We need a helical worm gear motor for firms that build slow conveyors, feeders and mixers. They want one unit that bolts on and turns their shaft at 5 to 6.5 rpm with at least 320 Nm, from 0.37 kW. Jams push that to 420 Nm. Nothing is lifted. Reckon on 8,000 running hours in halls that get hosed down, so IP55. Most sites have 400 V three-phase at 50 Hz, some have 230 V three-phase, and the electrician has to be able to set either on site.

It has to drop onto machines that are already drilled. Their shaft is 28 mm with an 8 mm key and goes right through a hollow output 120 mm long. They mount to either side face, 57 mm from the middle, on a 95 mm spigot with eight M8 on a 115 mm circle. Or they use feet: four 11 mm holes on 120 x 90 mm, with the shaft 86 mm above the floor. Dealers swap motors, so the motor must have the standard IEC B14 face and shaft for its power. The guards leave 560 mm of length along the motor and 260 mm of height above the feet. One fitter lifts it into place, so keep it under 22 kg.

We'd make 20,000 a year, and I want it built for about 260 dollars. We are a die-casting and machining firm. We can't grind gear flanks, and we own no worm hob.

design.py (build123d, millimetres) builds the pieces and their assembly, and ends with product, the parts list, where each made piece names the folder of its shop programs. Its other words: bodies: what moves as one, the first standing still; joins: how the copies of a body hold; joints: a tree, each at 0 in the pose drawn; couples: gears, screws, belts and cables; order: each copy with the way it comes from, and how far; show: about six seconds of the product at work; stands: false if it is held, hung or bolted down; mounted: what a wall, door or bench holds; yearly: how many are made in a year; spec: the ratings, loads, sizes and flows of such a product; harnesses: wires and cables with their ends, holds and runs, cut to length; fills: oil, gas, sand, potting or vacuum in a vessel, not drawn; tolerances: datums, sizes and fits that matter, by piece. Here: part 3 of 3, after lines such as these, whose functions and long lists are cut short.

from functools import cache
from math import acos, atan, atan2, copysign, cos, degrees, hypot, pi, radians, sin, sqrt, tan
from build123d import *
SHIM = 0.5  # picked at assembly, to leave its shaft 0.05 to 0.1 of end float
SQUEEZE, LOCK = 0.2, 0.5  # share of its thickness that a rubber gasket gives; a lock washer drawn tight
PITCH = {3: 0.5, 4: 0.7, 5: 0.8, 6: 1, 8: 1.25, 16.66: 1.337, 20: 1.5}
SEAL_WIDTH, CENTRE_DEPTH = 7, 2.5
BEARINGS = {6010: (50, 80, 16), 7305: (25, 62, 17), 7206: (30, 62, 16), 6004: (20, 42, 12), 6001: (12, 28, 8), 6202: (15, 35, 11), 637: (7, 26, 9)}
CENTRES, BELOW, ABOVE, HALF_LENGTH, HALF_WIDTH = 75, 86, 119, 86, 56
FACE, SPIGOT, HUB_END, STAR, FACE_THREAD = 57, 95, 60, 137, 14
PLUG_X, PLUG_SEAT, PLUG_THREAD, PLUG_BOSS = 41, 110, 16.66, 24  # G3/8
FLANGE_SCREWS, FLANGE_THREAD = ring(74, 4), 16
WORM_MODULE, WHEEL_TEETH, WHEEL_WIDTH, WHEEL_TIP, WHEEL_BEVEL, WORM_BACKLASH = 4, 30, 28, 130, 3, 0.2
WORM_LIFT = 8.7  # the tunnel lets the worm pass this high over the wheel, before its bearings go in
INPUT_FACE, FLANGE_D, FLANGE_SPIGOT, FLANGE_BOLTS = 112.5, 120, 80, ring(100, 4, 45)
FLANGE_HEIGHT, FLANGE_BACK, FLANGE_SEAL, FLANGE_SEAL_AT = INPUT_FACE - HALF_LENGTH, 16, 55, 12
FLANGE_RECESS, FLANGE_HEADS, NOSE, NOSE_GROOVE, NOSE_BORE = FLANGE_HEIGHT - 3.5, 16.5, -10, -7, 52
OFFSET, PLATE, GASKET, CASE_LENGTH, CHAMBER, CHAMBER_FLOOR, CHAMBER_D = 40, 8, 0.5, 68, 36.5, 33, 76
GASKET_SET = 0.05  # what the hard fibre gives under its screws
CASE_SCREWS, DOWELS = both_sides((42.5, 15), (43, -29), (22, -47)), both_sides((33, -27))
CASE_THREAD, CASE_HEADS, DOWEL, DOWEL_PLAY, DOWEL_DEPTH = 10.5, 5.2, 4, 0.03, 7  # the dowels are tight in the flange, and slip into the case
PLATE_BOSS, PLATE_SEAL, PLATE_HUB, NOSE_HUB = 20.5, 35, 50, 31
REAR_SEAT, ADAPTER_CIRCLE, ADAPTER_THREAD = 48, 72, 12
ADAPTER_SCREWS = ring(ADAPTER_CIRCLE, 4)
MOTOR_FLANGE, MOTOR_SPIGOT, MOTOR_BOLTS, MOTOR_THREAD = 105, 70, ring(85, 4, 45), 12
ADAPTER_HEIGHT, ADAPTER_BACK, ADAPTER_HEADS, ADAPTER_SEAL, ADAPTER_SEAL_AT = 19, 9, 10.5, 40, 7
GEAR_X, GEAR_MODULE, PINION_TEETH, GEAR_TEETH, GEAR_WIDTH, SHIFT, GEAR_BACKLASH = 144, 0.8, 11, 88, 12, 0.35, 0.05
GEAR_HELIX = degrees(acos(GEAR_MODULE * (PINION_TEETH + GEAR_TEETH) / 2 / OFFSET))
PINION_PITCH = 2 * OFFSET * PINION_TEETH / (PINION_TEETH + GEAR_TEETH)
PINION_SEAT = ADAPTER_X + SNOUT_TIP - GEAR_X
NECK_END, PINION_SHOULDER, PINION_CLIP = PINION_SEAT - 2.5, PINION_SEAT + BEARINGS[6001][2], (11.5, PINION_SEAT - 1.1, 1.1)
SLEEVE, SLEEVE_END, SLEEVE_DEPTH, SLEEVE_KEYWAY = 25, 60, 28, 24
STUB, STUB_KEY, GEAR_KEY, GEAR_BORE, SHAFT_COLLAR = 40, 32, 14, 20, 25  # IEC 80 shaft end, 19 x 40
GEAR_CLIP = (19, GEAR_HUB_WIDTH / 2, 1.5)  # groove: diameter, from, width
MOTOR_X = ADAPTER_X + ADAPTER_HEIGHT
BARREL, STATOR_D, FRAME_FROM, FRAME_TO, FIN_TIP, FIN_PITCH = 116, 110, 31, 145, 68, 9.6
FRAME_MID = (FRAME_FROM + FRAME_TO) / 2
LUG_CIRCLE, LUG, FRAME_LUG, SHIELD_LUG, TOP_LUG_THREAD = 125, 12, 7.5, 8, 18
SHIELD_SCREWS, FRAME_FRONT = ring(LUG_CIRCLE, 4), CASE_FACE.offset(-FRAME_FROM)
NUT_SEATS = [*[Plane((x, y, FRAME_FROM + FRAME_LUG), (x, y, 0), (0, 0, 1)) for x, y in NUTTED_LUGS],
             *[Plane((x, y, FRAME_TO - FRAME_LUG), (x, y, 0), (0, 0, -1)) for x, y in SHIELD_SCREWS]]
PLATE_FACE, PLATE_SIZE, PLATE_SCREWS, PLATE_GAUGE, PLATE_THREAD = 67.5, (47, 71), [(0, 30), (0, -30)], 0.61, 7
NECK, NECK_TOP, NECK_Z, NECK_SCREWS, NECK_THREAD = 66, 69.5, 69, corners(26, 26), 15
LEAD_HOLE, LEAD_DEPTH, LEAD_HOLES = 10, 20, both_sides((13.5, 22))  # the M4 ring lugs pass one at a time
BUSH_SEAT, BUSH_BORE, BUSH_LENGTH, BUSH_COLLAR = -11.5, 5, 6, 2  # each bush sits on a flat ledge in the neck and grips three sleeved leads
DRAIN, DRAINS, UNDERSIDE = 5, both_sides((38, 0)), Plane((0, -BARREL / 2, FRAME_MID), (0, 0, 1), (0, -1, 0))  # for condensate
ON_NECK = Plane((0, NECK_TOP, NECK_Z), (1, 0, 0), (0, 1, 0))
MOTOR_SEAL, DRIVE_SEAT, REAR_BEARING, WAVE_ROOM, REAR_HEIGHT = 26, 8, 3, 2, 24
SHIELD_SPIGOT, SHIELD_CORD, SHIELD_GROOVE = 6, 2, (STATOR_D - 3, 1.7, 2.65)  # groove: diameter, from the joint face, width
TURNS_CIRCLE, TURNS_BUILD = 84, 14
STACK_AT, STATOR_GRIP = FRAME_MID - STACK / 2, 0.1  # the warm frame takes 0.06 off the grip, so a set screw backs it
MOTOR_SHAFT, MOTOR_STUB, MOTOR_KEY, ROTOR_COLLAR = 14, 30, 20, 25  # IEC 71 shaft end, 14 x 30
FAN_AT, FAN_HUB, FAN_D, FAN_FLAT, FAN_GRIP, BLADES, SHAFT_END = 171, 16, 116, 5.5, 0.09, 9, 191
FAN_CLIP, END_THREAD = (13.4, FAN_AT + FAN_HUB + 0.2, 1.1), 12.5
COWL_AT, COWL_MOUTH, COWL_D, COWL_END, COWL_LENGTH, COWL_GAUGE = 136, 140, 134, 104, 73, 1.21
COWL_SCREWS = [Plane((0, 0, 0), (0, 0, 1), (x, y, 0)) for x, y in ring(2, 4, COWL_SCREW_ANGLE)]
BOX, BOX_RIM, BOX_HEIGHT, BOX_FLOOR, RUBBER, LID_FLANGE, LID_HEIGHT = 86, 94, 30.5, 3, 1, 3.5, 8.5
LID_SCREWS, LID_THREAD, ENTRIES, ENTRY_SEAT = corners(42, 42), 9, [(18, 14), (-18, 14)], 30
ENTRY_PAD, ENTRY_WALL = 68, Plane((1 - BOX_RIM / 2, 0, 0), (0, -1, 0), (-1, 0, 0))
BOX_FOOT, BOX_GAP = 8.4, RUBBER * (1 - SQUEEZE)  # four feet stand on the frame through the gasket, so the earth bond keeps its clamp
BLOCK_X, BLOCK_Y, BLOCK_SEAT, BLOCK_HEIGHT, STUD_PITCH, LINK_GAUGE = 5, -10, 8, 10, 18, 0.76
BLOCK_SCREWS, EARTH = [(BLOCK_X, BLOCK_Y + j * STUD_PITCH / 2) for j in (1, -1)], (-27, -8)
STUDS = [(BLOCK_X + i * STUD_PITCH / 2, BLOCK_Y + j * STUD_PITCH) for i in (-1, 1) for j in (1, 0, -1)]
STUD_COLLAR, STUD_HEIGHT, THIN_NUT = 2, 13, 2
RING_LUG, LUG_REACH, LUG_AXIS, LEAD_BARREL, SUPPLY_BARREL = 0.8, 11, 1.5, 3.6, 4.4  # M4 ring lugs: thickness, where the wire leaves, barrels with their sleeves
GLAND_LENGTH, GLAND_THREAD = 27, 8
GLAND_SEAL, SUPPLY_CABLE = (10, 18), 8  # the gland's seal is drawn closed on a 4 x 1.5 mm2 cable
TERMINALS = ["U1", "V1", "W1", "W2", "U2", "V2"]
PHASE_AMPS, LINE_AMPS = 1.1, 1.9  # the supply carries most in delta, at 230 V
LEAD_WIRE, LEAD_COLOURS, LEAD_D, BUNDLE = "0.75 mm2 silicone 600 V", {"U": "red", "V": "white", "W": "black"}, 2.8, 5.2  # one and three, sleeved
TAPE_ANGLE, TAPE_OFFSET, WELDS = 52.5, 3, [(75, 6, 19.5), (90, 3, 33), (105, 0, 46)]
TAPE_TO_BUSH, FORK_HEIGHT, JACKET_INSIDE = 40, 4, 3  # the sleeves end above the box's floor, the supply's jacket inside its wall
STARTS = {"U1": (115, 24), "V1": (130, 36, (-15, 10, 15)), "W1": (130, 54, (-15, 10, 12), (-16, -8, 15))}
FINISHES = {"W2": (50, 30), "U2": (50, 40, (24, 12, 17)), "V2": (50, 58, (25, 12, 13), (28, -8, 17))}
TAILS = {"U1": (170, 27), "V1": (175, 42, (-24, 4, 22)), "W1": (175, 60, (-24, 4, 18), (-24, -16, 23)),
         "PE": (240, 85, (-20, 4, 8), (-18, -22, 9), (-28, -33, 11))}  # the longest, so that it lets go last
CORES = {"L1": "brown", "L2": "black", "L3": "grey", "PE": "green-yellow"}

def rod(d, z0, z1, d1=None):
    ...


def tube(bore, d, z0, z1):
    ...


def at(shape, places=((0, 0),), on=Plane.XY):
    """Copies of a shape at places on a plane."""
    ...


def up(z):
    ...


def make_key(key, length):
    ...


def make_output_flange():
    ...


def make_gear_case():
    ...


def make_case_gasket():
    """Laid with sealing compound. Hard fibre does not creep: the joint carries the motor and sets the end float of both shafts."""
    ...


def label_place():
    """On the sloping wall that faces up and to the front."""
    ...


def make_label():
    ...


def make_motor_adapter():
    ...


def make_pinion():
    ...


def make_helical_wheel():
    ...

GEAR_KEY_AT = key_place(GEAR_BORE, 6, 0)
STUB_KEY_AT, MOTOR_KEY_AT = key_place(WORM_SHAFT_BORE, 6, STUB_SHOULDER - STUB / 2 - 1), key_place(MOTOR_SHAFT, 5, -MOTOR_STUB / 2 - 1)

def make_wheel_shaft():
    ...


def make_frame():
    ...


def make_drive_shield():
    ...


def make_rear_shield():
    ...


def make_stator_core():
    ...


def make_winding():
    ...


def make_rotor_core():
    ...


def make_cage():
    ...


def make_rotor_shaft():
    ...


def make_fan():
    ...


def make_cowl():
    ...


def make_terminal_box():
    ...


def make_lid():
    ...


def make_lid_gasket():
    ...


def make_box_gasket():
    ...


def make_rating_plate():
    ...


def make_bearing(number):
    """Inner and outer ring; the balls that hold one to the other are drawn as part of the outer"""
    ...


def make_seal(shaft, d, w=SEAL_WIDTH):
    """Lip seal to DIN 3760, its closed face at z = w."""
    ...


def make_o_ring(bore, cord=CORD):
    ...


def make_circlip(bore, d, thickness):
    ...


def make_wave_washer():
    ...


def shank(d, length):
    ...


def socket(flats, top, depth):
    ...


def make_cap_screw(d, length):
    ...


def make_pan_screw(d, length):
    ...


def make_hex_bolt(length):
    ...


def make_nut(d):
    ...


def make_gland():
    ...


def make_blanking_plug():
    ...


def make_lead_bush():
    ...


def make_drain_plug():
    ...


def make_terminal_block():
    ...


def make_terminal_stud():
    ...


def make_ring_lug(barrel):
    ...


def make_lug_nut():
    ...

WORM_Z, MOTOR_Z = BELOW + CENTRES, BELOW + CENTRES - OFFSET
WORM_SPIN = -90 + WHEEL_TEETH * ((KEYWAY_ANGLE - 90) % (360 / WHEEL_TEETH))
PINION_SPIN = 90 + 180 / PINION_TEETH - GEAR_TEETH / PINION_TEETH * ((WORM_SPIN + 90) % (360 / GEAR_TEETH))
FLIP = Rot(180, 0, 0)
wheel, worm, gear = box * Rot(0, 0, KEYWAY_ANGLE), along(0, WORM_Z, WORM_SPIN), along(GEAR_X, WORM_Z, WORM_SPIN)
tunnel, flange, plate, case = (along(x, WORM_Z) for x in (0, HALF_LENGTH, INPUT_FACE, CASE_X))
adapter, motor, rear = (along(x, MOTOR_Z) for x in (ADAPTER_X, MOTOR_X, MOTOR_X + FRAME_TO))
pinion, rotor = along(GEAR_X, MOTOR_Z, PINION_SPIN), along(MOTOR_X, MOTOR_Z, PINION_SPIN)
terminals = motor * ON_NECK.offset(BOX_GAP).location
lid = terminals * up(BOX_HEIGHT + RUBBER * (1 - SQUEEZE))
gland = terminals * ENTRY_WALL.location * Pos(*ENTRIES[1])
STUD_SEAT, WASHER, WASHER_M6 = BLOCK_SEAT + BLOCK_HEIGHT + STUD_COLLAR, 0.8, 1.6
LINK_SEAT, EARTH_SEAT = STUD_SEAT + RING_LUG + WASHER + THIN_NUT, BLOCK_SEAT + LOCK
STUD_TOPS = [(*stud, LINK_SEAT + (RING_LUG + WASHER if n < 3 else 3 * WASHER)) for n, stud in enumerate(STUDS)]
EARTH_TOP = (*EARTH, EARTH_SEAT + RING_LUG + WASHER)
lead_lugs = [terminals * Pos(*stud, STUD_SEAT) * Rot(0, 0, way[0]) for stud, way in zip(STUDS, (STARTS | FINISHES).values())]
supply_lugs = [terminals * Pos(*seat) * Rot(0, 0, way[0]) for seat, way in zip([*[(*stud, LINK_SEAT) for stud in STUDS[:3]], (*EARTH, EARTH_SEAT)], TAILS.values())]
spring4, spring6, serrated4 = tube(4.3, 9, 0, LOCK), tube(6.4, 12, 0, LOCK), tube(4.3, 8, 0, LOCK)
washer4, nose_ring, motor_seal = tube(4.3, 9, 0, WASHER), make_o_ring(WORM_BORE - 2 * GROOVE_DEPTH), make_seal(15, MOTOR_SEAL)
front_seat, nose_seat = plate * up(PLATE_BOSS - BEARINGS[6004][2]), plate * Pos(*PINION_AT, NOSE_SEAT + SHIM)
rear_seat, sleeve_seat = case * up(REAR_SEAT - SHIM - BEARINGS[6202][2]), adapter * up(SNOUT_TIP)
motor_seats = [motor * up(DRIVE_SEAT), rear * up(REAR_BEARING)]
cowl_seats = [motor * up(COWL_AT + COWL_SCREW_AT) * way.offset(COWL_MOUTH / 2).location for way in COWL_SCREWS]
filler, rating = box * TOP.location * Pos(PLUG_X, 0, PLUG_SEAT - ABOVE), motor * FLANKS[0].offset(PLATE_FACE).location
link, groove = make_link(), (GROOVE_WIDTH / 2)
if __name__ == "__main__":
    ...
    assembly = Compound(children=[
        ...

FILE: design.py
        flange * up(FLANGE_SEAL_AT) * make_seal(30, FLANGE_SEAL),  # Worm seal
        *at(make_cap_screw(6, 30), FLANGE_SCREWS, flange * up(FLANGE_HEADS)),  # Flange screw
        plate * make_output_flange(),  # Output flange
        *at(FLIP * tube(6.4, 12, 0, WASHER_M6), FLANGE_BOLTS, flange * up(FLANGE_BACK)),  # Flange washer
        *at(FLIP * make_hex_bolt(20), FLANGE_BOLTS, flange * up(FLANGE_BACK - WASHER_M6)),  # Flange bolt
        plate * up(SEAL_WIDTH + 0.5) * FLIP * make_seal(20, PLATE_SEAL),  # Wheel shaft seal
        plate * up(PLATE - GASKET_SET / 2) * make_case_gasket(),  # Case gasket
        case * make_gear_case(),  # Gear case
        case * label_place() * make_label(),  # Type label
        *at(FLIP * make_cap_screw(5, 12), CASE_SCREWS, plate * up(CASE_HEADS)),  # Case screw
        *at(rod(DOWEL, 0, 12), DOWELS, plate * up(2)),  # Dowel
        gear * make_wheel_shaft(),  # Wheel shaft
        gear * make_helical_wheel(),  # Helical wheel
        gear * STUB_KEY_AT * make_key(6, STUB_KEY),  # Worm key
        gear * GEAR_KEY_AT * make_key(6, GEAR_KEY),  # Wheel key
        gear * up(GEAR_CLIP[1]) * make_circlip(GEAR_CLIP[0], 23, 1.2),  # Wheel circlip
        front_seat * make_bearing(6004)[0],  # Front bearing inner
        front_seat * make_bearing(6004)[1],  # Front bearing outer
        rear_seat * make_bearing(6202)[0],  # Rear bearing inner
        rear_seat * make_bearing(6202)[1],  # Rear bearing outer
        case * up(REAR_SEAT - SHIM) * tube(25, 34.9, 0, SHIM),  # Wheel shaft shim
        pinion * make_pinion(),  # Pinion
        nose_seat * make_bearing(637)[0],  # Nose bearing inner
        nose_seat * make_bearing(637)[1],  # Nose bearing outer
        sleeve_seat * make_bearing(6001)[0],  # Sleeve bearing inner
        sleeve_seat * make_bearing(6001)[1],  # Sleeve bearing outer
        nose_seat * tube(19, 25.9, -SHIM, 0),  # Pinion shim
        pinion * up(PINION_SEAT - 1) * make_circlip(PINION_CLIP[0], 15, 1),  # Pinion circlip
        adapter * make_motor_adapter(),  # Motor adapter
        adapter * up(ADAPTER_SEAL_AT) * make_seal(SLEEVE, ADAPTER_SEAL),  # Sleeve seal
        *at(make_cap_screw(5, 20), ADAPTER_SCREWS, adapter * up(ADAPTER_HEADS)),  # Adapter screw
        *at(FLIP * spring6, MOTOR_BOLTS, adapter * up(ADAPTER_BACK)),  # Motor washer
        *at(FLIP * make_hex_bolt(20), MOTOR_BOLTS, adapter * up(ADAPTER_BACK - LOCK)),  # Motor bolt
        motor * make_frame(),  # Motor frame
        *at(make_drain_plug(), DRAINS, motor * UNDERSIDE.location),  # Drain plug
        motor * make_drive_shield(),  # Drive shield
        rear * make_rear_shield(),  # Rear shield
        *[face * up(SHIELD_SPIGOT / 2) * make_o_ring(SHIELD_GROOVE[0], SHIELD_CORD) for face in (motor * up(FRAME_FROM), rear * FLIP)],  # Shield O-ring
        *at(FLIP * make_cap_screw(5, 25), SHIELD_SCREWS, motor * up(FRAME_FROM - SHIELD_LUG)),  # Shield screw
        *at(make_cap_screw(5, 25), SHIELD_SCREWS, rear * up(SHIELD_LUG)),  # Shield screw
        *[motor * seat.location * make_nut(5) for seat in NUT_SEATS],  # Shield nut
        motor * up(STACK_AT) * make_stator_core(),  # Stator core
        motor * ON_NECK.offset((STATOR_D + STATOR_GRIP) / 2 + 12 - NECK_TOP).location * (shank(5, 12) - socket(2.5, 0, 3)),  # Stator screw
        motor * up(STACK_AT) * make_winding(),  # Winding
        rotor * make_rotor_shaft(),  # Rotor shaft
        rotor * up(STACK_AT) * make_rotor_core(),  # Rotor core
        rotor * up(STACK_AT) * make_cage(),  # Cage
        rotor * MOTOR_KEY_AT * make_key(5, MOTOR_KEY),  # Motor key
        *[seat * make_bearing(6202)[0] for seat in motor_seats],  # Motor bearing inner
        *[seat * make_bearing(6202)[1] for seat in motor_seats],  # Motor bearing outer
        motor_seats[1] * up(BEARINGS[6202][2] - 0.15) * make_wave_washer(),  # Wave washer
        *[seat * motor_seal for seat in (motor * up(SEAL_WIDTH + 0.5) * FLIP, rear * up(REAR_HEIGHT - SEAL_WIDTH - 0.5))],  # Motor seal
        rotor * up(FAN_AT) * make_fan(),  # Fan
        rotor * up(FAN_CLIP[1]) * make_circlip(FAN_CLIP[0], 18, 1),  # Fan circlip
        motor * up(COWL_AT) * make_cowl(),  # Cowl
        *[seat * washer4 for seat in cowl_seats],  # Cowl washer
        *[seat * up(WASHER) * make_pan_screw(4, 10) for seat in cowl_seats],  # Cowl screw
        rating * make_rating_plate(),  # Rating plate
        *at(make_pan_screw(3, 6), PLATE_SCREWS, rating * up(PLATE_GAUGE)),  # Plate screw
        *at(make_lead_bush(), LEAD_HOLES, motor * ON_NECK.offset(BUSH_SEAT).location),  # Lead bush
        terminals * up(RUBBER * (SQUEEZE / 2 - 1)) * make_box_gasket(),  # Box gasket
        terminals * make_terminal_box(),  # Terminal box
        *at(tube(5.3, 10, 0, LOCK), NECK_SCREWS, terminals * up(BOX_FLOOR)),  # Box washer
        *at(make_pan_screw(5, 12), NECK_SCREWS, terminals * up(BOX_FLOOR + LOCK)),  # Box screw
        terminals * up(BLOCK_SEAT) * make_terminal_block(),  # Terminal block
        *at(make_terminal_stud(), STUDS, terminals * up(BLOCK_SEAT + BLOCK_HEIGHT)),  # Terminal stud
        *at(make_pan_screw(4, 12), BLOCK_SCREWS, terminals * up(BLOCK_SEAT + 5)),  # Block screw
        *[place * make_ring_lug(LEAD_BARREL) for place in lead_lugs],  # Lead lug
        *[place * make_ring_lug(SUPPLY_BARREL) for place in supply_lugs],  # Supply lug
        *at(washer4, STUDS, terminals * up(STUD_SEAT + RING_LUG)),  # Lug washer
        *at(make_lug_nut(), STUDS, terminals * up(LINK_SEAT - THIN_NUT)),  # Lug nut
        *[terminals * Pos(STUDS[-1][0], BLOCK_Y + side * STUD_PITCH / 2, LINK_SEAT + k * WASHER) * Rot(0, 0, 90) * link for k, side in enumerate((1, -1, 1))],  # Star link
        *[terminals * Pos(*STUDS[n], LINK_SEAT + RING_LUG) * washer4 for n in range(3)],  # Terminal washer
        *[terminals * Pos(*STUDS[n], LINK_SEAT + k * WASHER) * washer4 for k, n in enumerate((5, 3, 5))],  # Terminal washer
        *[terminals * Pos(*place) * spring4 for place in (*STUD_TOPS, EARTH_TOP)],  # Terminal spring washer
        *[terminals * Pos(*place) * up(LOCK) * make_nut(4) for place in STUD_TOPS],  # Terminal nut
        terminals * Pos(*EARTH, BLOCK_SEAT) * serrated4,  # Serrated washer
        terminals * Pos(*EARTH, EARTH_SEAT + RING_LUG) * washer4,  # Earth washer
        terminals * Pos(*EARTH_TOP) * up(LOCK) * make_pan_screw(4, 10),  # Earth screw
        gland * make_gland(),  # Cable gland
        terminals * ENTRY_WALL.location * Pos(*ENTRIES[0]) * make_blanking_plug(),  # Blanking plug
        lid * up(RUBBER * (SQUEEZE / 2 - 1)) * make_lid_gasket(),  # Lid gasket
        lid * make_lid(),  # Lid
        *at(serrated4, LID_SCREWS, lid * up(LID_FLANGE)),  # Serrated washer
        *at(make_pan_screw(4, 12), LID_SCREWS, lid * up(LID_FLANGE + LOCK)),  # Lid screw
    ])


def made(name, material, finish, **more):
    return {name: {"folder": name.lower().replace(" ", "_"), "material": material, "finish": finish, **more}}


def bought(name, what, finish=None, material=None, **more):
    return {name: {"bought": what, **({"finish": finish, "material": material} if finish else {}), **more}}


def thread(d, z0, z1, male=True):
    return [{"male": male, "d": d, "pitch": PITCH[d], "from": [0, 0, z0], "to": [0, 0, z1]}]


def copies(name, count):
    return [f"{name}-{k + 1}" for k in range(count)]


def put(names, way, travel, **more):
    return {"put": [n if n[0] == "@" or n[-1].isdigit() else n + "-1" for n in ([names] if isinstance(names, str) else names)], "from": way, "travel": travel, **more}


def put_bearing(name, way, travel, k=1):
    return put([f"{name} bearing inner-{k}", f"{name} bearing outer-{k}"], way, travel)


def put_sideways(name, places, slide):
    """A washer or bolt that is brought in from the side and then moved along the train."""
    return [{"put": [f"{name}-{k}"], "path": [[slide, 0, 0], [0, y, z]]} for k, (y, z) in places]


XP, XM, YP, YM, ZP, ZM = [1, 0, 0], [-1, 0, 0], [0, 1, 0], [0, -1, 0], [0, 0, 1], [0, 0, -1]
CAST, BLUE, SILVER, HARD = "aluminium A380", "#0b4fb0 paint", "#b9bec6 paint", "case-hardening steel 16MnCr5"
WORM_STEEL, CAGE_ALLOY, FIBRE = "alloy steel 42CrMo4", "aluminium A356", "vulcanised fibre"
BEARING_NAMES = {"Output": 6010, "Front": 6004, "Rear": 6202, "Sleeve": 6001, "Motor": 6202}
OTHER_BEARINGS = {"Far": "angular contact ball bearing 7305 B", "Near": "angular contact ball bearing 7206 B", "Nose": "ball bearing 637"}
PIECES = [
    *[made(n, CAST, BLUE) for n in ("Worm housing", "Output cover", "Input flange", "Motor frame", "Drive shield", "Rear shield", "Terminal box", "Lid")],
    *[made(n, CAST, SILVER) for n in ("Output flange", "Gear case", "Motor adapter")],
    *[made(n, HARD, "steel") for n in ("Pinion", "Helical wheel")], made("Worm", WORM_STEEL, "steel"),

    *[made(n, "steel C45", "steel") for n in ("Wheel shaft", "Rotor shaft")],
    *[made(n, "electrical steel M400-50A", "steel") for n in ("Stator core", "Rotor core")],
    *[made(n, "rubber NBR", "black rubber") for n in ("Box gasket", "Lid gasket")], made("Case gasket", FIBRE, "dark grey plastic"),
    made("Hub", "cast iron GJL-300", "steel"), made("Wheel rim", "bronze CuSn12", "bronze"), made("Winding", "copper winding", "copper"),
    made("Cage", CAGE_ALLOY, "aluminium"),
    made("Fan", "PA6-GF30", "black plastic"), made("Cowl", "steel DC01", BLUE),
    made("Rating plate", "aluminium 1050-H14", "aluminium"), made("Star link", "brass C260", "brass"),
    *[bought(f"{name} bearing {part}", f"BEARING {number}") for name, number in BEARING_NAMES.items() for part in ("inner", "outer")],
    *[bought(f"{name} bearing {part}", what, "steel", "bearing steel 100Cr6") for name, what in OTHER_BEARINGS.items() for part in ("inner", "outer")],
    # Screws without a lock washer are set with locking compound, which is not drawn
    bought("Cover screw", "ISO4762 M8x20", "zinc steel", "bolt steel 23MnB4"), bought("Shield screw", "ISO4762 M5x25", "zinc steel", "bolt steel 23MnB4"),
    *[bought(*pair) for pair in {
        "Rim screw": "ISO4762 M8x20", "Flange screw": "ISO4762 M6x30", "Case screw": "ISO4762 M5x12", "Adapter screw": "ISO4762 M5x20",
        "Motor bolt": "ISO4017 M6x20", "Flange bolt": "ISO4017 M6x20", "Flange washer": "ISO7089 M6", "Shield nut": "ISO4032 M5",
        "Cowl screw": "ISO7045 M4x10", "Plate screw": "ISO7045 M3x6", "Box screw": "ISO7045 M5x12", "Block screw": "ISO7045 M4x12", "Lid screw": "ISO7045 M4x12",
        "Earth screw": "ISO7045 M4x10", "Earth washer": "ISO7089 M4", "Dowel": "ISO2338 4x12",
        "Cowl washer": "ISO7089 M4", "Motor washer": "DIN137 M6", "Terminal spring washer": "DIN137 M4",
        "Stator screw": "ISO4026 M5x12", "Cover O-ring": "ORING 130x2.5", "Flange O-ring": "ORING 58x2.5", "Shield O-ring": "ORING 107x2"}.items()],
    *[bought(name, "ISO7089 M4", "brass", "brass C260") for name in ("Lug washer", "Terminal washer")],
    *[bought(name, f"tinned crimp ring lug M4, {size} mm2, with shrink sleeve", "tin", "copper") for name, size in (("Lead lug", "0.5 to 1"), ("Supply lug", "1.5 to 2.5"))],
    bought("Lug nut", "ISO4035 M4", "brass", "brass C360"), bought("Terminal nut", "ISO4032 M4", "brass", "brass C360"),
    *[bought(name, what, "steel", "steel C45") for name, what in {
        "Worm key": "key DIN 6885 A 6x6x32", "Wheel key": "key DIN 6885 A 6x6x14", "Motor key": "key DIN 6885 A 5x5x20",
        "Worm shim": "shim DIN 988 50x62x0.5", "Wheel shaft shim": "shim DIN 988 25x35x0.5", "Pinion shim": "shim DIN 988 19x26x0.5",
        "Output shim": "shim DIN 988 50x62x0.5"}.items()],
    # Their teeth bite through the paint, and bond lid, box and frame to the earth screw; drawn flat
    *[bought(name, f"serrated lock washer DIN 6798 A {bore}", "zinc steel", "spring steel") for name, bore in (("Serrated washer", 4.3), ("Box washer", 5.3))],
    *[bought(name, what, "blackened steel", "spring steel", flexible=True) for name, what in {
        "Worm circlip": "circlip DIN 472 62x2", "Wheel circlip": "circlip DIN 471 20x1.2", "Fan circlip": "circlip DIN 471 14x1",
        "Pinion circlip": "circlip DIN 471 12x1", "Wave washer": "wave spring washer 29x34.6x0.4"}.items()],
    *[bought(name, what, "black rubber", "rubber NBR") for name, what in {
        "Worm seal": "lip seal DIN 3760 30x55x7", "Wheel shaft seal": "lip seal DIN 3760 20x35x7", "Sleeve seal": "lip seal DIN 3760 25x40x7",
        "Motor seal": "lip seal DIN 3760 15x26x7", "End cap": "sealing end cap 62x7", "Lead bush": "slit collared cable bush, bore 5, for a 10 hole",
        "Drain plug": "push-in plug for a 5 hole"}.items()],
    bought("Type label", "self-adhesive label 30x22", "#d5d9e0 plastic", "PET"),
    bought("Plug washer", "sealing ring DIN 7603 A 17x21x1.5", "copper", "copper"),
    bought("Output seal", "lip seal DIN 3760 50x72x8", "#6b3028 plastic", "rubber FKM"),
    bought("Filler plug", "screw plug DIN 908 G3/8", "brass", "mild steel S235", threads=thread(PLUG_THREAD, 0, -11)),
    bought("Cable gland", "cable gland M20x1.5 IP68", "black plastic", "PA6", threads=thread(20, 0, -GLAND_THREAD)),
    bought("Blanking plug", "blanking plug M20x1.5", "black plastic", "PA6", threads=thread(20, 0, -7)),
    bought("Terminal block", "terminal block 50x32, 6 x M4, 500 V", "#d8d2c0 plastic", "BMC"),
    bought("Terminal stud", "terminal block 50x32, 6 x M4, 500 V", "brass", "brass C360", threads=thread(4, STUD_COLLAR, STUD_HEIGHT)),
]
WORM_BOX_STEPS = [
    {"put": ["Worm housing-1"]},
    {"group": "wheel", "steps": [{"put": ["Hub-1"]}, put("Wheel rim", YM, 80), put(copies("Rim screw", 6), YM, 30),
                                 put("Output shim-1", YM, 40), put("Output shim-2", YP, 40), put_bearing("Output", YM, 40), put_bearing("Output", YP, 40, 2)]},
    put("@wheel", YM, 125),
    {"group": "cover", "steps": [{"put": ["Output cover-1"]}, put("Cover O-ring", YP, 15)]},
    put("@cover", YM, 40), put(copies("Cover screw", 8), YM, 30), put("Output seal-1", YM, 15), put("Output seal-2", YP, 15),
    {"put": ["Worm-1"], "path": [[0, 0, WORM_LIFT], [180, 0, 0]]}, put_bearing("Near", XP, 60), put_bearing("Far", XM, 40),
    {"group": "input flange", "steps": [{"put": ["Input flange-1"]}, put("Flange O-ring-1", XM, 15), put("Worm seal", XP, 20),
                                        put(copies("Flange washer", 4), XM, 30), put(copies("Flange bolt", 4), XM, 50)]},
    put("@input flange", XP, 40), put(copies("Flange screw", 4), XP, 45),
    put("Worm shim", XM, 20), put("Worm circlip", XM, 20), put("End cap", XM, 15), put("Plug washer", ZP, 15), put("Filler plug", ZP, 25),
]
worm_key_way, pinion_key_way = [[0, cos(radians(a)), sin(radians(a))] for a in (WORM_SPIN, PINION_SPIN)]
PRE_STAGE_STEPS = [
    {"put": ["Gear case-1"]}, put("Wheel shaft shim", XM, 55),
    {"group": "wheel shaft", "steps": [{"put": ["Wheel shaft-1"]}, put_bearing("Front", XM, 65), put("Wheel key", worm_key_way, 15), put("Helical wheel", XP, 40),
                                       put("Wheel circlip", XP, 25), put_bearing("Rear", XP, 20)]},
    put("@wheel shaft", XM, 60),
    {"group": "pinion", "steps": [{"put": ["Pinion-1"]}, put_bearing("Sleeve", XM, 55), put("Pinion circlip", XM, 45)]},
    put("@pinion", XP, 70, lead=pi * PINION_PITCH / tan(radians(GEAR_HELIX)), at=[0, 0, MOTOR_Z]),
    {"group": "adapter", "steps": [{"put": ["Motor adapter-1"]}, put("Flange O-ring-2", XM, 15)]},
    put("@adapter", XP, 50), put(copies("Adapter screw", 4), XP, 35),
    put_bearing("Nose", XM, 25), put("Sleeve seal", XP, 20),  # an anvil stands on the pinion's sleeve while its nose bearing is pressed on
    {"group": "output flange", "steps": [{"put": ["Output flange-1"]}, put(copies("Dowel", 2), XP, 20), put("Pinion shim", XP, 15), put("Case gasket", XP, 20)]},
    put("@output flange", XM, 70), put(copies("Case screw", 6), XM, 25), put("Wheel shaft seal", XM, 55), put("Worm key", worm_key_way, 15), put("Type label", ZP, 20),
]
MOTOR_STEPS = [
    {"put": ["Motor frame-1"]},
    {"group": "stator", "steps": [{"put": ["Stator core-1"]}, {"put": ["Winding-1"], "in_place": "wound"}]},
    put("@stator", XP, 125), put("Stator screw", ZP, 20), put(copies("Drain plug", 2), ZM, 15),
    put(copies("Lead bush", 2), ZP, 45),  # the leads ride in the stator's bore, and are drawn up through the neck while the drive end is open
    *[put(f"Shield nut-{k + 1}", [0, seat.x_dir.X, seat.x_dir.Y], 15) for k, seat in enumerate(NUT_SEATS)],
    {"group": "rotor", "steps": [{"put": ["Rotor shaft-1"]}, {"group": "cast core", "steps": [{"put": ["Rotor core-1"]}, put("Cage", XM, 90)]},  # cast in place
                                 put("@cast core", XM, 170), put_bearing("Motor", XM, 55), put_bearing("Motor", XP, 50, 2)]},
    {"group": "drive end", "steps": [{"put": ["Drive shield-1"]}, put("Shield O-ring-1", XP, 15)]},
    {"group": "fan end", "steps": [{"put": ["Rear shield-1"]}, put("Shield O-ring-2", XM, 15)]},
    put("@rotor", XP, 190), put("@drive end", XM, 70), put("Wave washer", XP, 40), put("@fan end", XP, 60),
    put(copies("Shield screw", 4), XM, 35), put(copies("Shield screw", 8)[4:], XP, 35),
    put("Motor seal-1", XM, 45), put("Motor seal-2", XP, 35), put("Motor key", pinion_key_way, 15), put("Fan", XP, 30), put("Fan circlip", XP, 15), put("Cowl", XP, 80),
    *[put(f"Cowl {name}-{k + 1}", [0, way.z_dir.X, way.z_dir.Y], 15) for name in ("washer", "screw") for k, way in enumerate(COWL_SCREWS)],
    put("Rating plate", YM, 15), put(copies("Plate screw", 2), YM, 15),
    {"group": "box", "steps": [{"put": ["Terminal box-1"]}, put(["Cable gland", "Blanking plug"], YM, 20)]},
    *[put(names, ZP, 45) for names in (
        "Box gasket", "@box", copies("Box washer", 4), copies("Box screw", 4), ["Terminal block", *copies("Terminal stud", 6)],
        copies("Block screw", 2), copies("Lead lug", 6), copies("Lug washer", 6), copies("Lug nut", 6), *[[f"Terminal washer-{k + 3}", f"Star link-{k}"] for k in (1, 2, 3)],
        "Serrated washer", "Supply lug-4", "Earth washer", "Terminal spring washer-7", "Earth screw",
        copies("Supply lug", 3), copies("Terminal washer", 3), copies("Terminal spring washer", 6), copies("Terminal nut", 6),
        "Lid gasket", "Lid", copies("Serrated washer", 5)[1:], copies("Lid screw", 4))],
]
SEATS = [("Output bearing", 1, "Hub"), ("Output bearing", 2, "Hub"), ("Far bearing", 1, "Worm"), ("Near bearing", 1, "Worm"),
         ("Front bearing", 1, "Wheel shaft"), ("Rear bearing", 1, "Wheel shaft"), ("Nose bearing", 1, "Pinion"), ("Sleeve bearing", 1, "Pinion"),
         ("Motor bearing", 1, "Rotor shaft"), ("Motor bearing", 2, "Rotor shaft")]
# The stator is shrunk in and the wheel's rim shrunk on; seals and dowels are sold oversize and drawn at the size of their seats
PRESSED = [("Wheel rim-1", "Hub-1"), ("Fan-1", "Rotor shaft-1"), ("Helical wheel-1", "Wheel shaft-1"), ("Rotor core-1", "Rotor shaft-1"), ("Stator core-1", "Motor frame-1"),
           ("Output seal-1", "Output cover-1"), ("Output seal-2", "Worm housing-1"), ("End cap-1", "Worm housing-1"), ("Worm seal-1", "Input flange-1"),
           ("Wheel shaft seal-1", "Output flange-1"), ("Sleeve seal-1", "Motor adapter-1"), ("Motor seal-1", "Drive shield-1"), ("Motor seal-2", "Rear shield-1"),
           ("Dowel-1", "Output flange-1"), ("Dowel-2", "Output flange-1"), ("Lead bush-1", "Motor frame-1"), ("Lead bush-2", "Motor frame-1"),
           *[(plug, "Motor frame-1") for plug in copies("Drain plug", 2)], *[(f"{name} inner-{k}", f"{shaft}-1") for name, k, shaft in SEATS]]


def inner_rings(*shafts):
    return [f"{name} inner-{k}" for name, k, shaft in SEATS if shaft in shafts]


# ---- Wiring

def spot(frame, *place):
    return list((frame * Pos(*place)).position)


def on_end_turns(angle, offset, d, way):
    """Where a lead of diameter d lies on the end turns at the drive end, and its way from there round to the top."""
    frame = motor * Rot(0, 0, -angle) * Pos(0, (TURNS_CIRCLE + TURNS_BUILD + d) / 2, NECK_Z - LEAD_HOLES[0][1] - offset)
    return {"on": "Winding-1", "at": list(frame.position), way: list(frame.x_axis.direction * -copysign(1, angle))}


def ring_end(terminal, lug, places):
    """The end of a wire in its lug, on a stud or on the earth screw."""
    n = len(places) if terminal == "PE" else TERMINALS.index(terminal) + 1
    return {"on": "Earth screw-1" if terminal == "PE" else f"Terminal stud-{n}", "by": "ring M4", "drawn": f"{lug}-{n}", "after": f"{lug}-{n}",
            "at": spot(places[n - 1], LUG_REACH, 0, LUG_AXIS), "out": list(places[n - 1].x_axis.direction), "row": ZP}


def fanned(root, ways):
    return [[root, length, *[spot(terminals, *place) for place in places], end] for end, (_, length, *places) in ways.items()]


def winding_leads(name, hole, ways):
    """Three leads in a glass sleeve. Each weld has a sleeve of its own; all is bound to the end turns with glass tape and lacing, and varnished with them."""
    (x, y), bush, seat = LEAD_HOLES[hole], f"Lead bush-{hole + 1}", BUSH_SEAT - BOX_GAP
    welds = {f"coil {net}": weld for net, weld in zip(ways, WELDS)}
    sleeved = [*[[end, length, "tape"] for end, (_, _, length) in welds.items()], ["tape", TAPE_TO_BUSH, "bush", FORK_HEIGHT - seat, "fork"]]
    return {"name": name, "after": "Winding-1",
            "ends": {**{end: {"by": "weld", **on_end_turns(copysign(angle, x), offset, LEAD_D, "out")} for end, (angle, offset, _) in welds.items()},
                     **{net: ring_end(net, "Lead lug", lead_lugs) for net in ways}},
            "holds": {"tape": {"by": "tape", **on_end_turns(copysign(TAPE_ANGLE, x), TAPE_OFFSET, BUNDLE, "along")},
                      "bush": {"by": bush, "at": spot(terminals, x, y, seat), "along": ZP, "after": bush},
                      "fork": {"at": spot(terminals, x, y, FORK_HEIGHT), "along": ZP}},
            "runs": [*[{"via": via, "cover": "white sleeve"} for via in sleeved], *fanned("fork", ways)],
            "wires": [[net, f"coil {net}.1", f"{net}.1", f"{LEAD_WIRE} {LEAD_COLOURS[net[0]]}", PHASE_AMPS] for net in ways]}


def supply():
    """The installer's cable, from the gland's seal inward, with lugs crimped after threading. It goes on to the driven machine's starter; the motor is sold without it."""
    grip, outer, inner = sum(GLAND_SEAL) / 2, GLAND_SEAL[1] + 2, -GLAND_THREAD - JACKET_INSIDE
    cores = [[net, str(n), str(n), colour, 0 if net == "PE" else LINE_AMPS] for n, (net, colour) in enumerate(CORES.items(), 1)]
    return {"name": "Installer's supply", "after": "Serrated washer-1",
            "ends": {"mains": {"by": "open", "at": spot(gland, 0, 0, outer), "out": YP}, "jacket": {"by": "strip", "at": spot(gland, 0, 0, inner), "along": YP},
                     **{end: {**ring_end(end, "Supply lug", supply_lugs), "fitted_in_place": True} for end in TAILS}},
            "holds": {"gland": {"by": "Cable gland-1", "at": spot(gland, 0, 0, grip), "along": YP}},
            "runs": [["mains", outer - grip, "gland", grip - inner, "jacket"], *fanned("jacket", TAILS)],
            "cables": [{"kind": "4x1.5 cable", "d": SUPPLY_CABLE, "from": "mains", "to": "jacket", "cores": cores}],
            "wires": [[net if net == end else f"{net}>{end}", f"jacket.{pin}", f"{end}.1", f"1.5 mm2 {colour}", amps] for (net, pin, _, colour, amps), end in zip(cores, TAILS)]}


product = {
    "name": "Helical worm gear motor",
    "yearly": 20000,
    "pieces": {name: piece for entry in PIECES for name, piece in entry.items()},
    "bodies": {
        "housing": ["Worm housing-1"],
        "rotor": ["Rotor shaft-1", "Rotor core-1", "Cage-1", "Motor key-1", "Fan-1", "Fan circlip-1", "Pinion-1", "Pinion circlip-1", *inner_rings("Rotor shaft", "Pinion")],
        "worm": ["Worm-1", "Wheel shaft-1", "Helical wheel-1", "Worm key-1", "Wheel key-1", "Wheel circlip-1", *inner_rings("Worm", "Wheel shaft")],
        "output": ["Hub-1", "Wheel rim-1", *copies("Rim screw", 6), *copies("Output shim", 2), *inner_rings("Hub")]},
    "joins": [*[[a, b, "press"] for a, b in PRESSED], ["Cage-1", "Rotor core-1", "overmould"],
              ["Type label-1", "Gear case-1", "glue"], ["Winding-1", "Stator core-1", "glue"]],  # wedges and varnish
    "joints": [{"name": "motor", "type": "hinge", "on": "housing", "moves": "rotor", "at": [MOTOR_X + FRAME_MID, 0, MOTOR_Z], "axis": XP},
               {"name": "worm", "type": "hinge", "on": "housing", "moves": "worm", "at": [0, 0, WORM_Z], "axis": XP},
               {"name": "output", "type": "hinge", "on": "housing", "moves": "output", "at": [0, 0, BELOW], "axis": YM}],
    "couples": [{"follows": "worm", "drive": "motor", "ratio": -PINION_TEETH / GEAR_TEETH, "between": ["Helical wheel-1", "Pinion-1"]},
                {"follows": "output", "drive": "worm", "ratio": 1 / WHEEL_TEETH, "between": ["Wheel rim-1", "Worm-1"]}],
    "harnesses": [winding_leads("Phase starts", 1, STARTS), winding_leads("Phase finishes", 0, FINISHES), supply()],
    "order": [*WORM_BOX_STEPS, {"group": "pre-stage", "steps": PRE_STAGE_STEPS},
              put("@pre-stage", XP, 50, aside={bolt: [-8, 0, 0] for bolt in copies("Flange bolt", 4)}),  # the bolts wait in the input flange
              {"group": "motor", "steps": MOTOR_STEPS}, put("@motor", XP, 45),
              *put_sideways("Motor washer", enumerate(MOTOR_BOLTS, 1), -2), *put_sideways("Motor bolt", enumerate(MOTOR_BOLTS, 1), -21)],
    "show": [{"move": {"motor": 1400 * 360 / 10}, "seconds": 6, "steady": True}],
    # Filled for life, the worm box up to the worm's tips and its bearings' lowest balls; the pre-stage has no plug, and gets its oil, up to the wheel shaft's lowest balls, before its output flange goes on
    "fills": [{"in": "Worm housing-1", "of": "synthetic oil ISO VG 320", "litres": 0.7}, {"in": "Gear case-1", "of": "synthetic oil ISO VG 320", "litres": 0.14}],
    # Each piece's dowel holes are reamed in one set-up with its bearing seat
    "tolerances": {name: {"general": "ISO 2768-mK", "datums": [[0, 39.5, face], [seat / 2, 0, seat_at]], "features": [{"at": [x, y, 3], "position": 0.02} for x, y in DOWELS]}
                   for name, face, seat, seat_at in (("Gear case", 0, BEARINGS[6202][1], REAR_SEAT - 5), ("Output flange", PLATE, BEARINGS[6004][1], PLATE_BOSS - 5))},
    "stands": False, "mounted": ["Worm housing-1"],
    "spec": {"volts": 400, "watts": 370, "ip": 55, "size": [503, None, 231], "grams": 19300,
             "mates": [["Hub-1", "keyed hub 28"], ["Output cover-1", "worm box 075", [0, -FACE, BELOW], YM],
                       ["Worm housing-1", "worm box 075", [0, FACE, BELOW], YP],
                       ["Input flange-1", "IEC 80 B14 input", [INPUT_FACE, 0, WORM_Z], XP], ["Output flange-1", "IEC 80 B14 motor", [INPUT_FACE, 0, WORM_Z], XM],
                       ["Motor adapter-1", "IEC 71 B14 input", [MOTOR_X, 0, MOTOR_Z], XP], ["Drive shield-1", "IEC 71 B14 motor", [MOTOR_X, 0, MOTOR_Z], XM]],
             "work": [{"drive": "motor", "by": "motor", "out": "output", "travel": 1.5, "newtons": 365000, "rated": 2520}],
             "loads": [{"joint": "output", "newton_metres": 474}]},
}
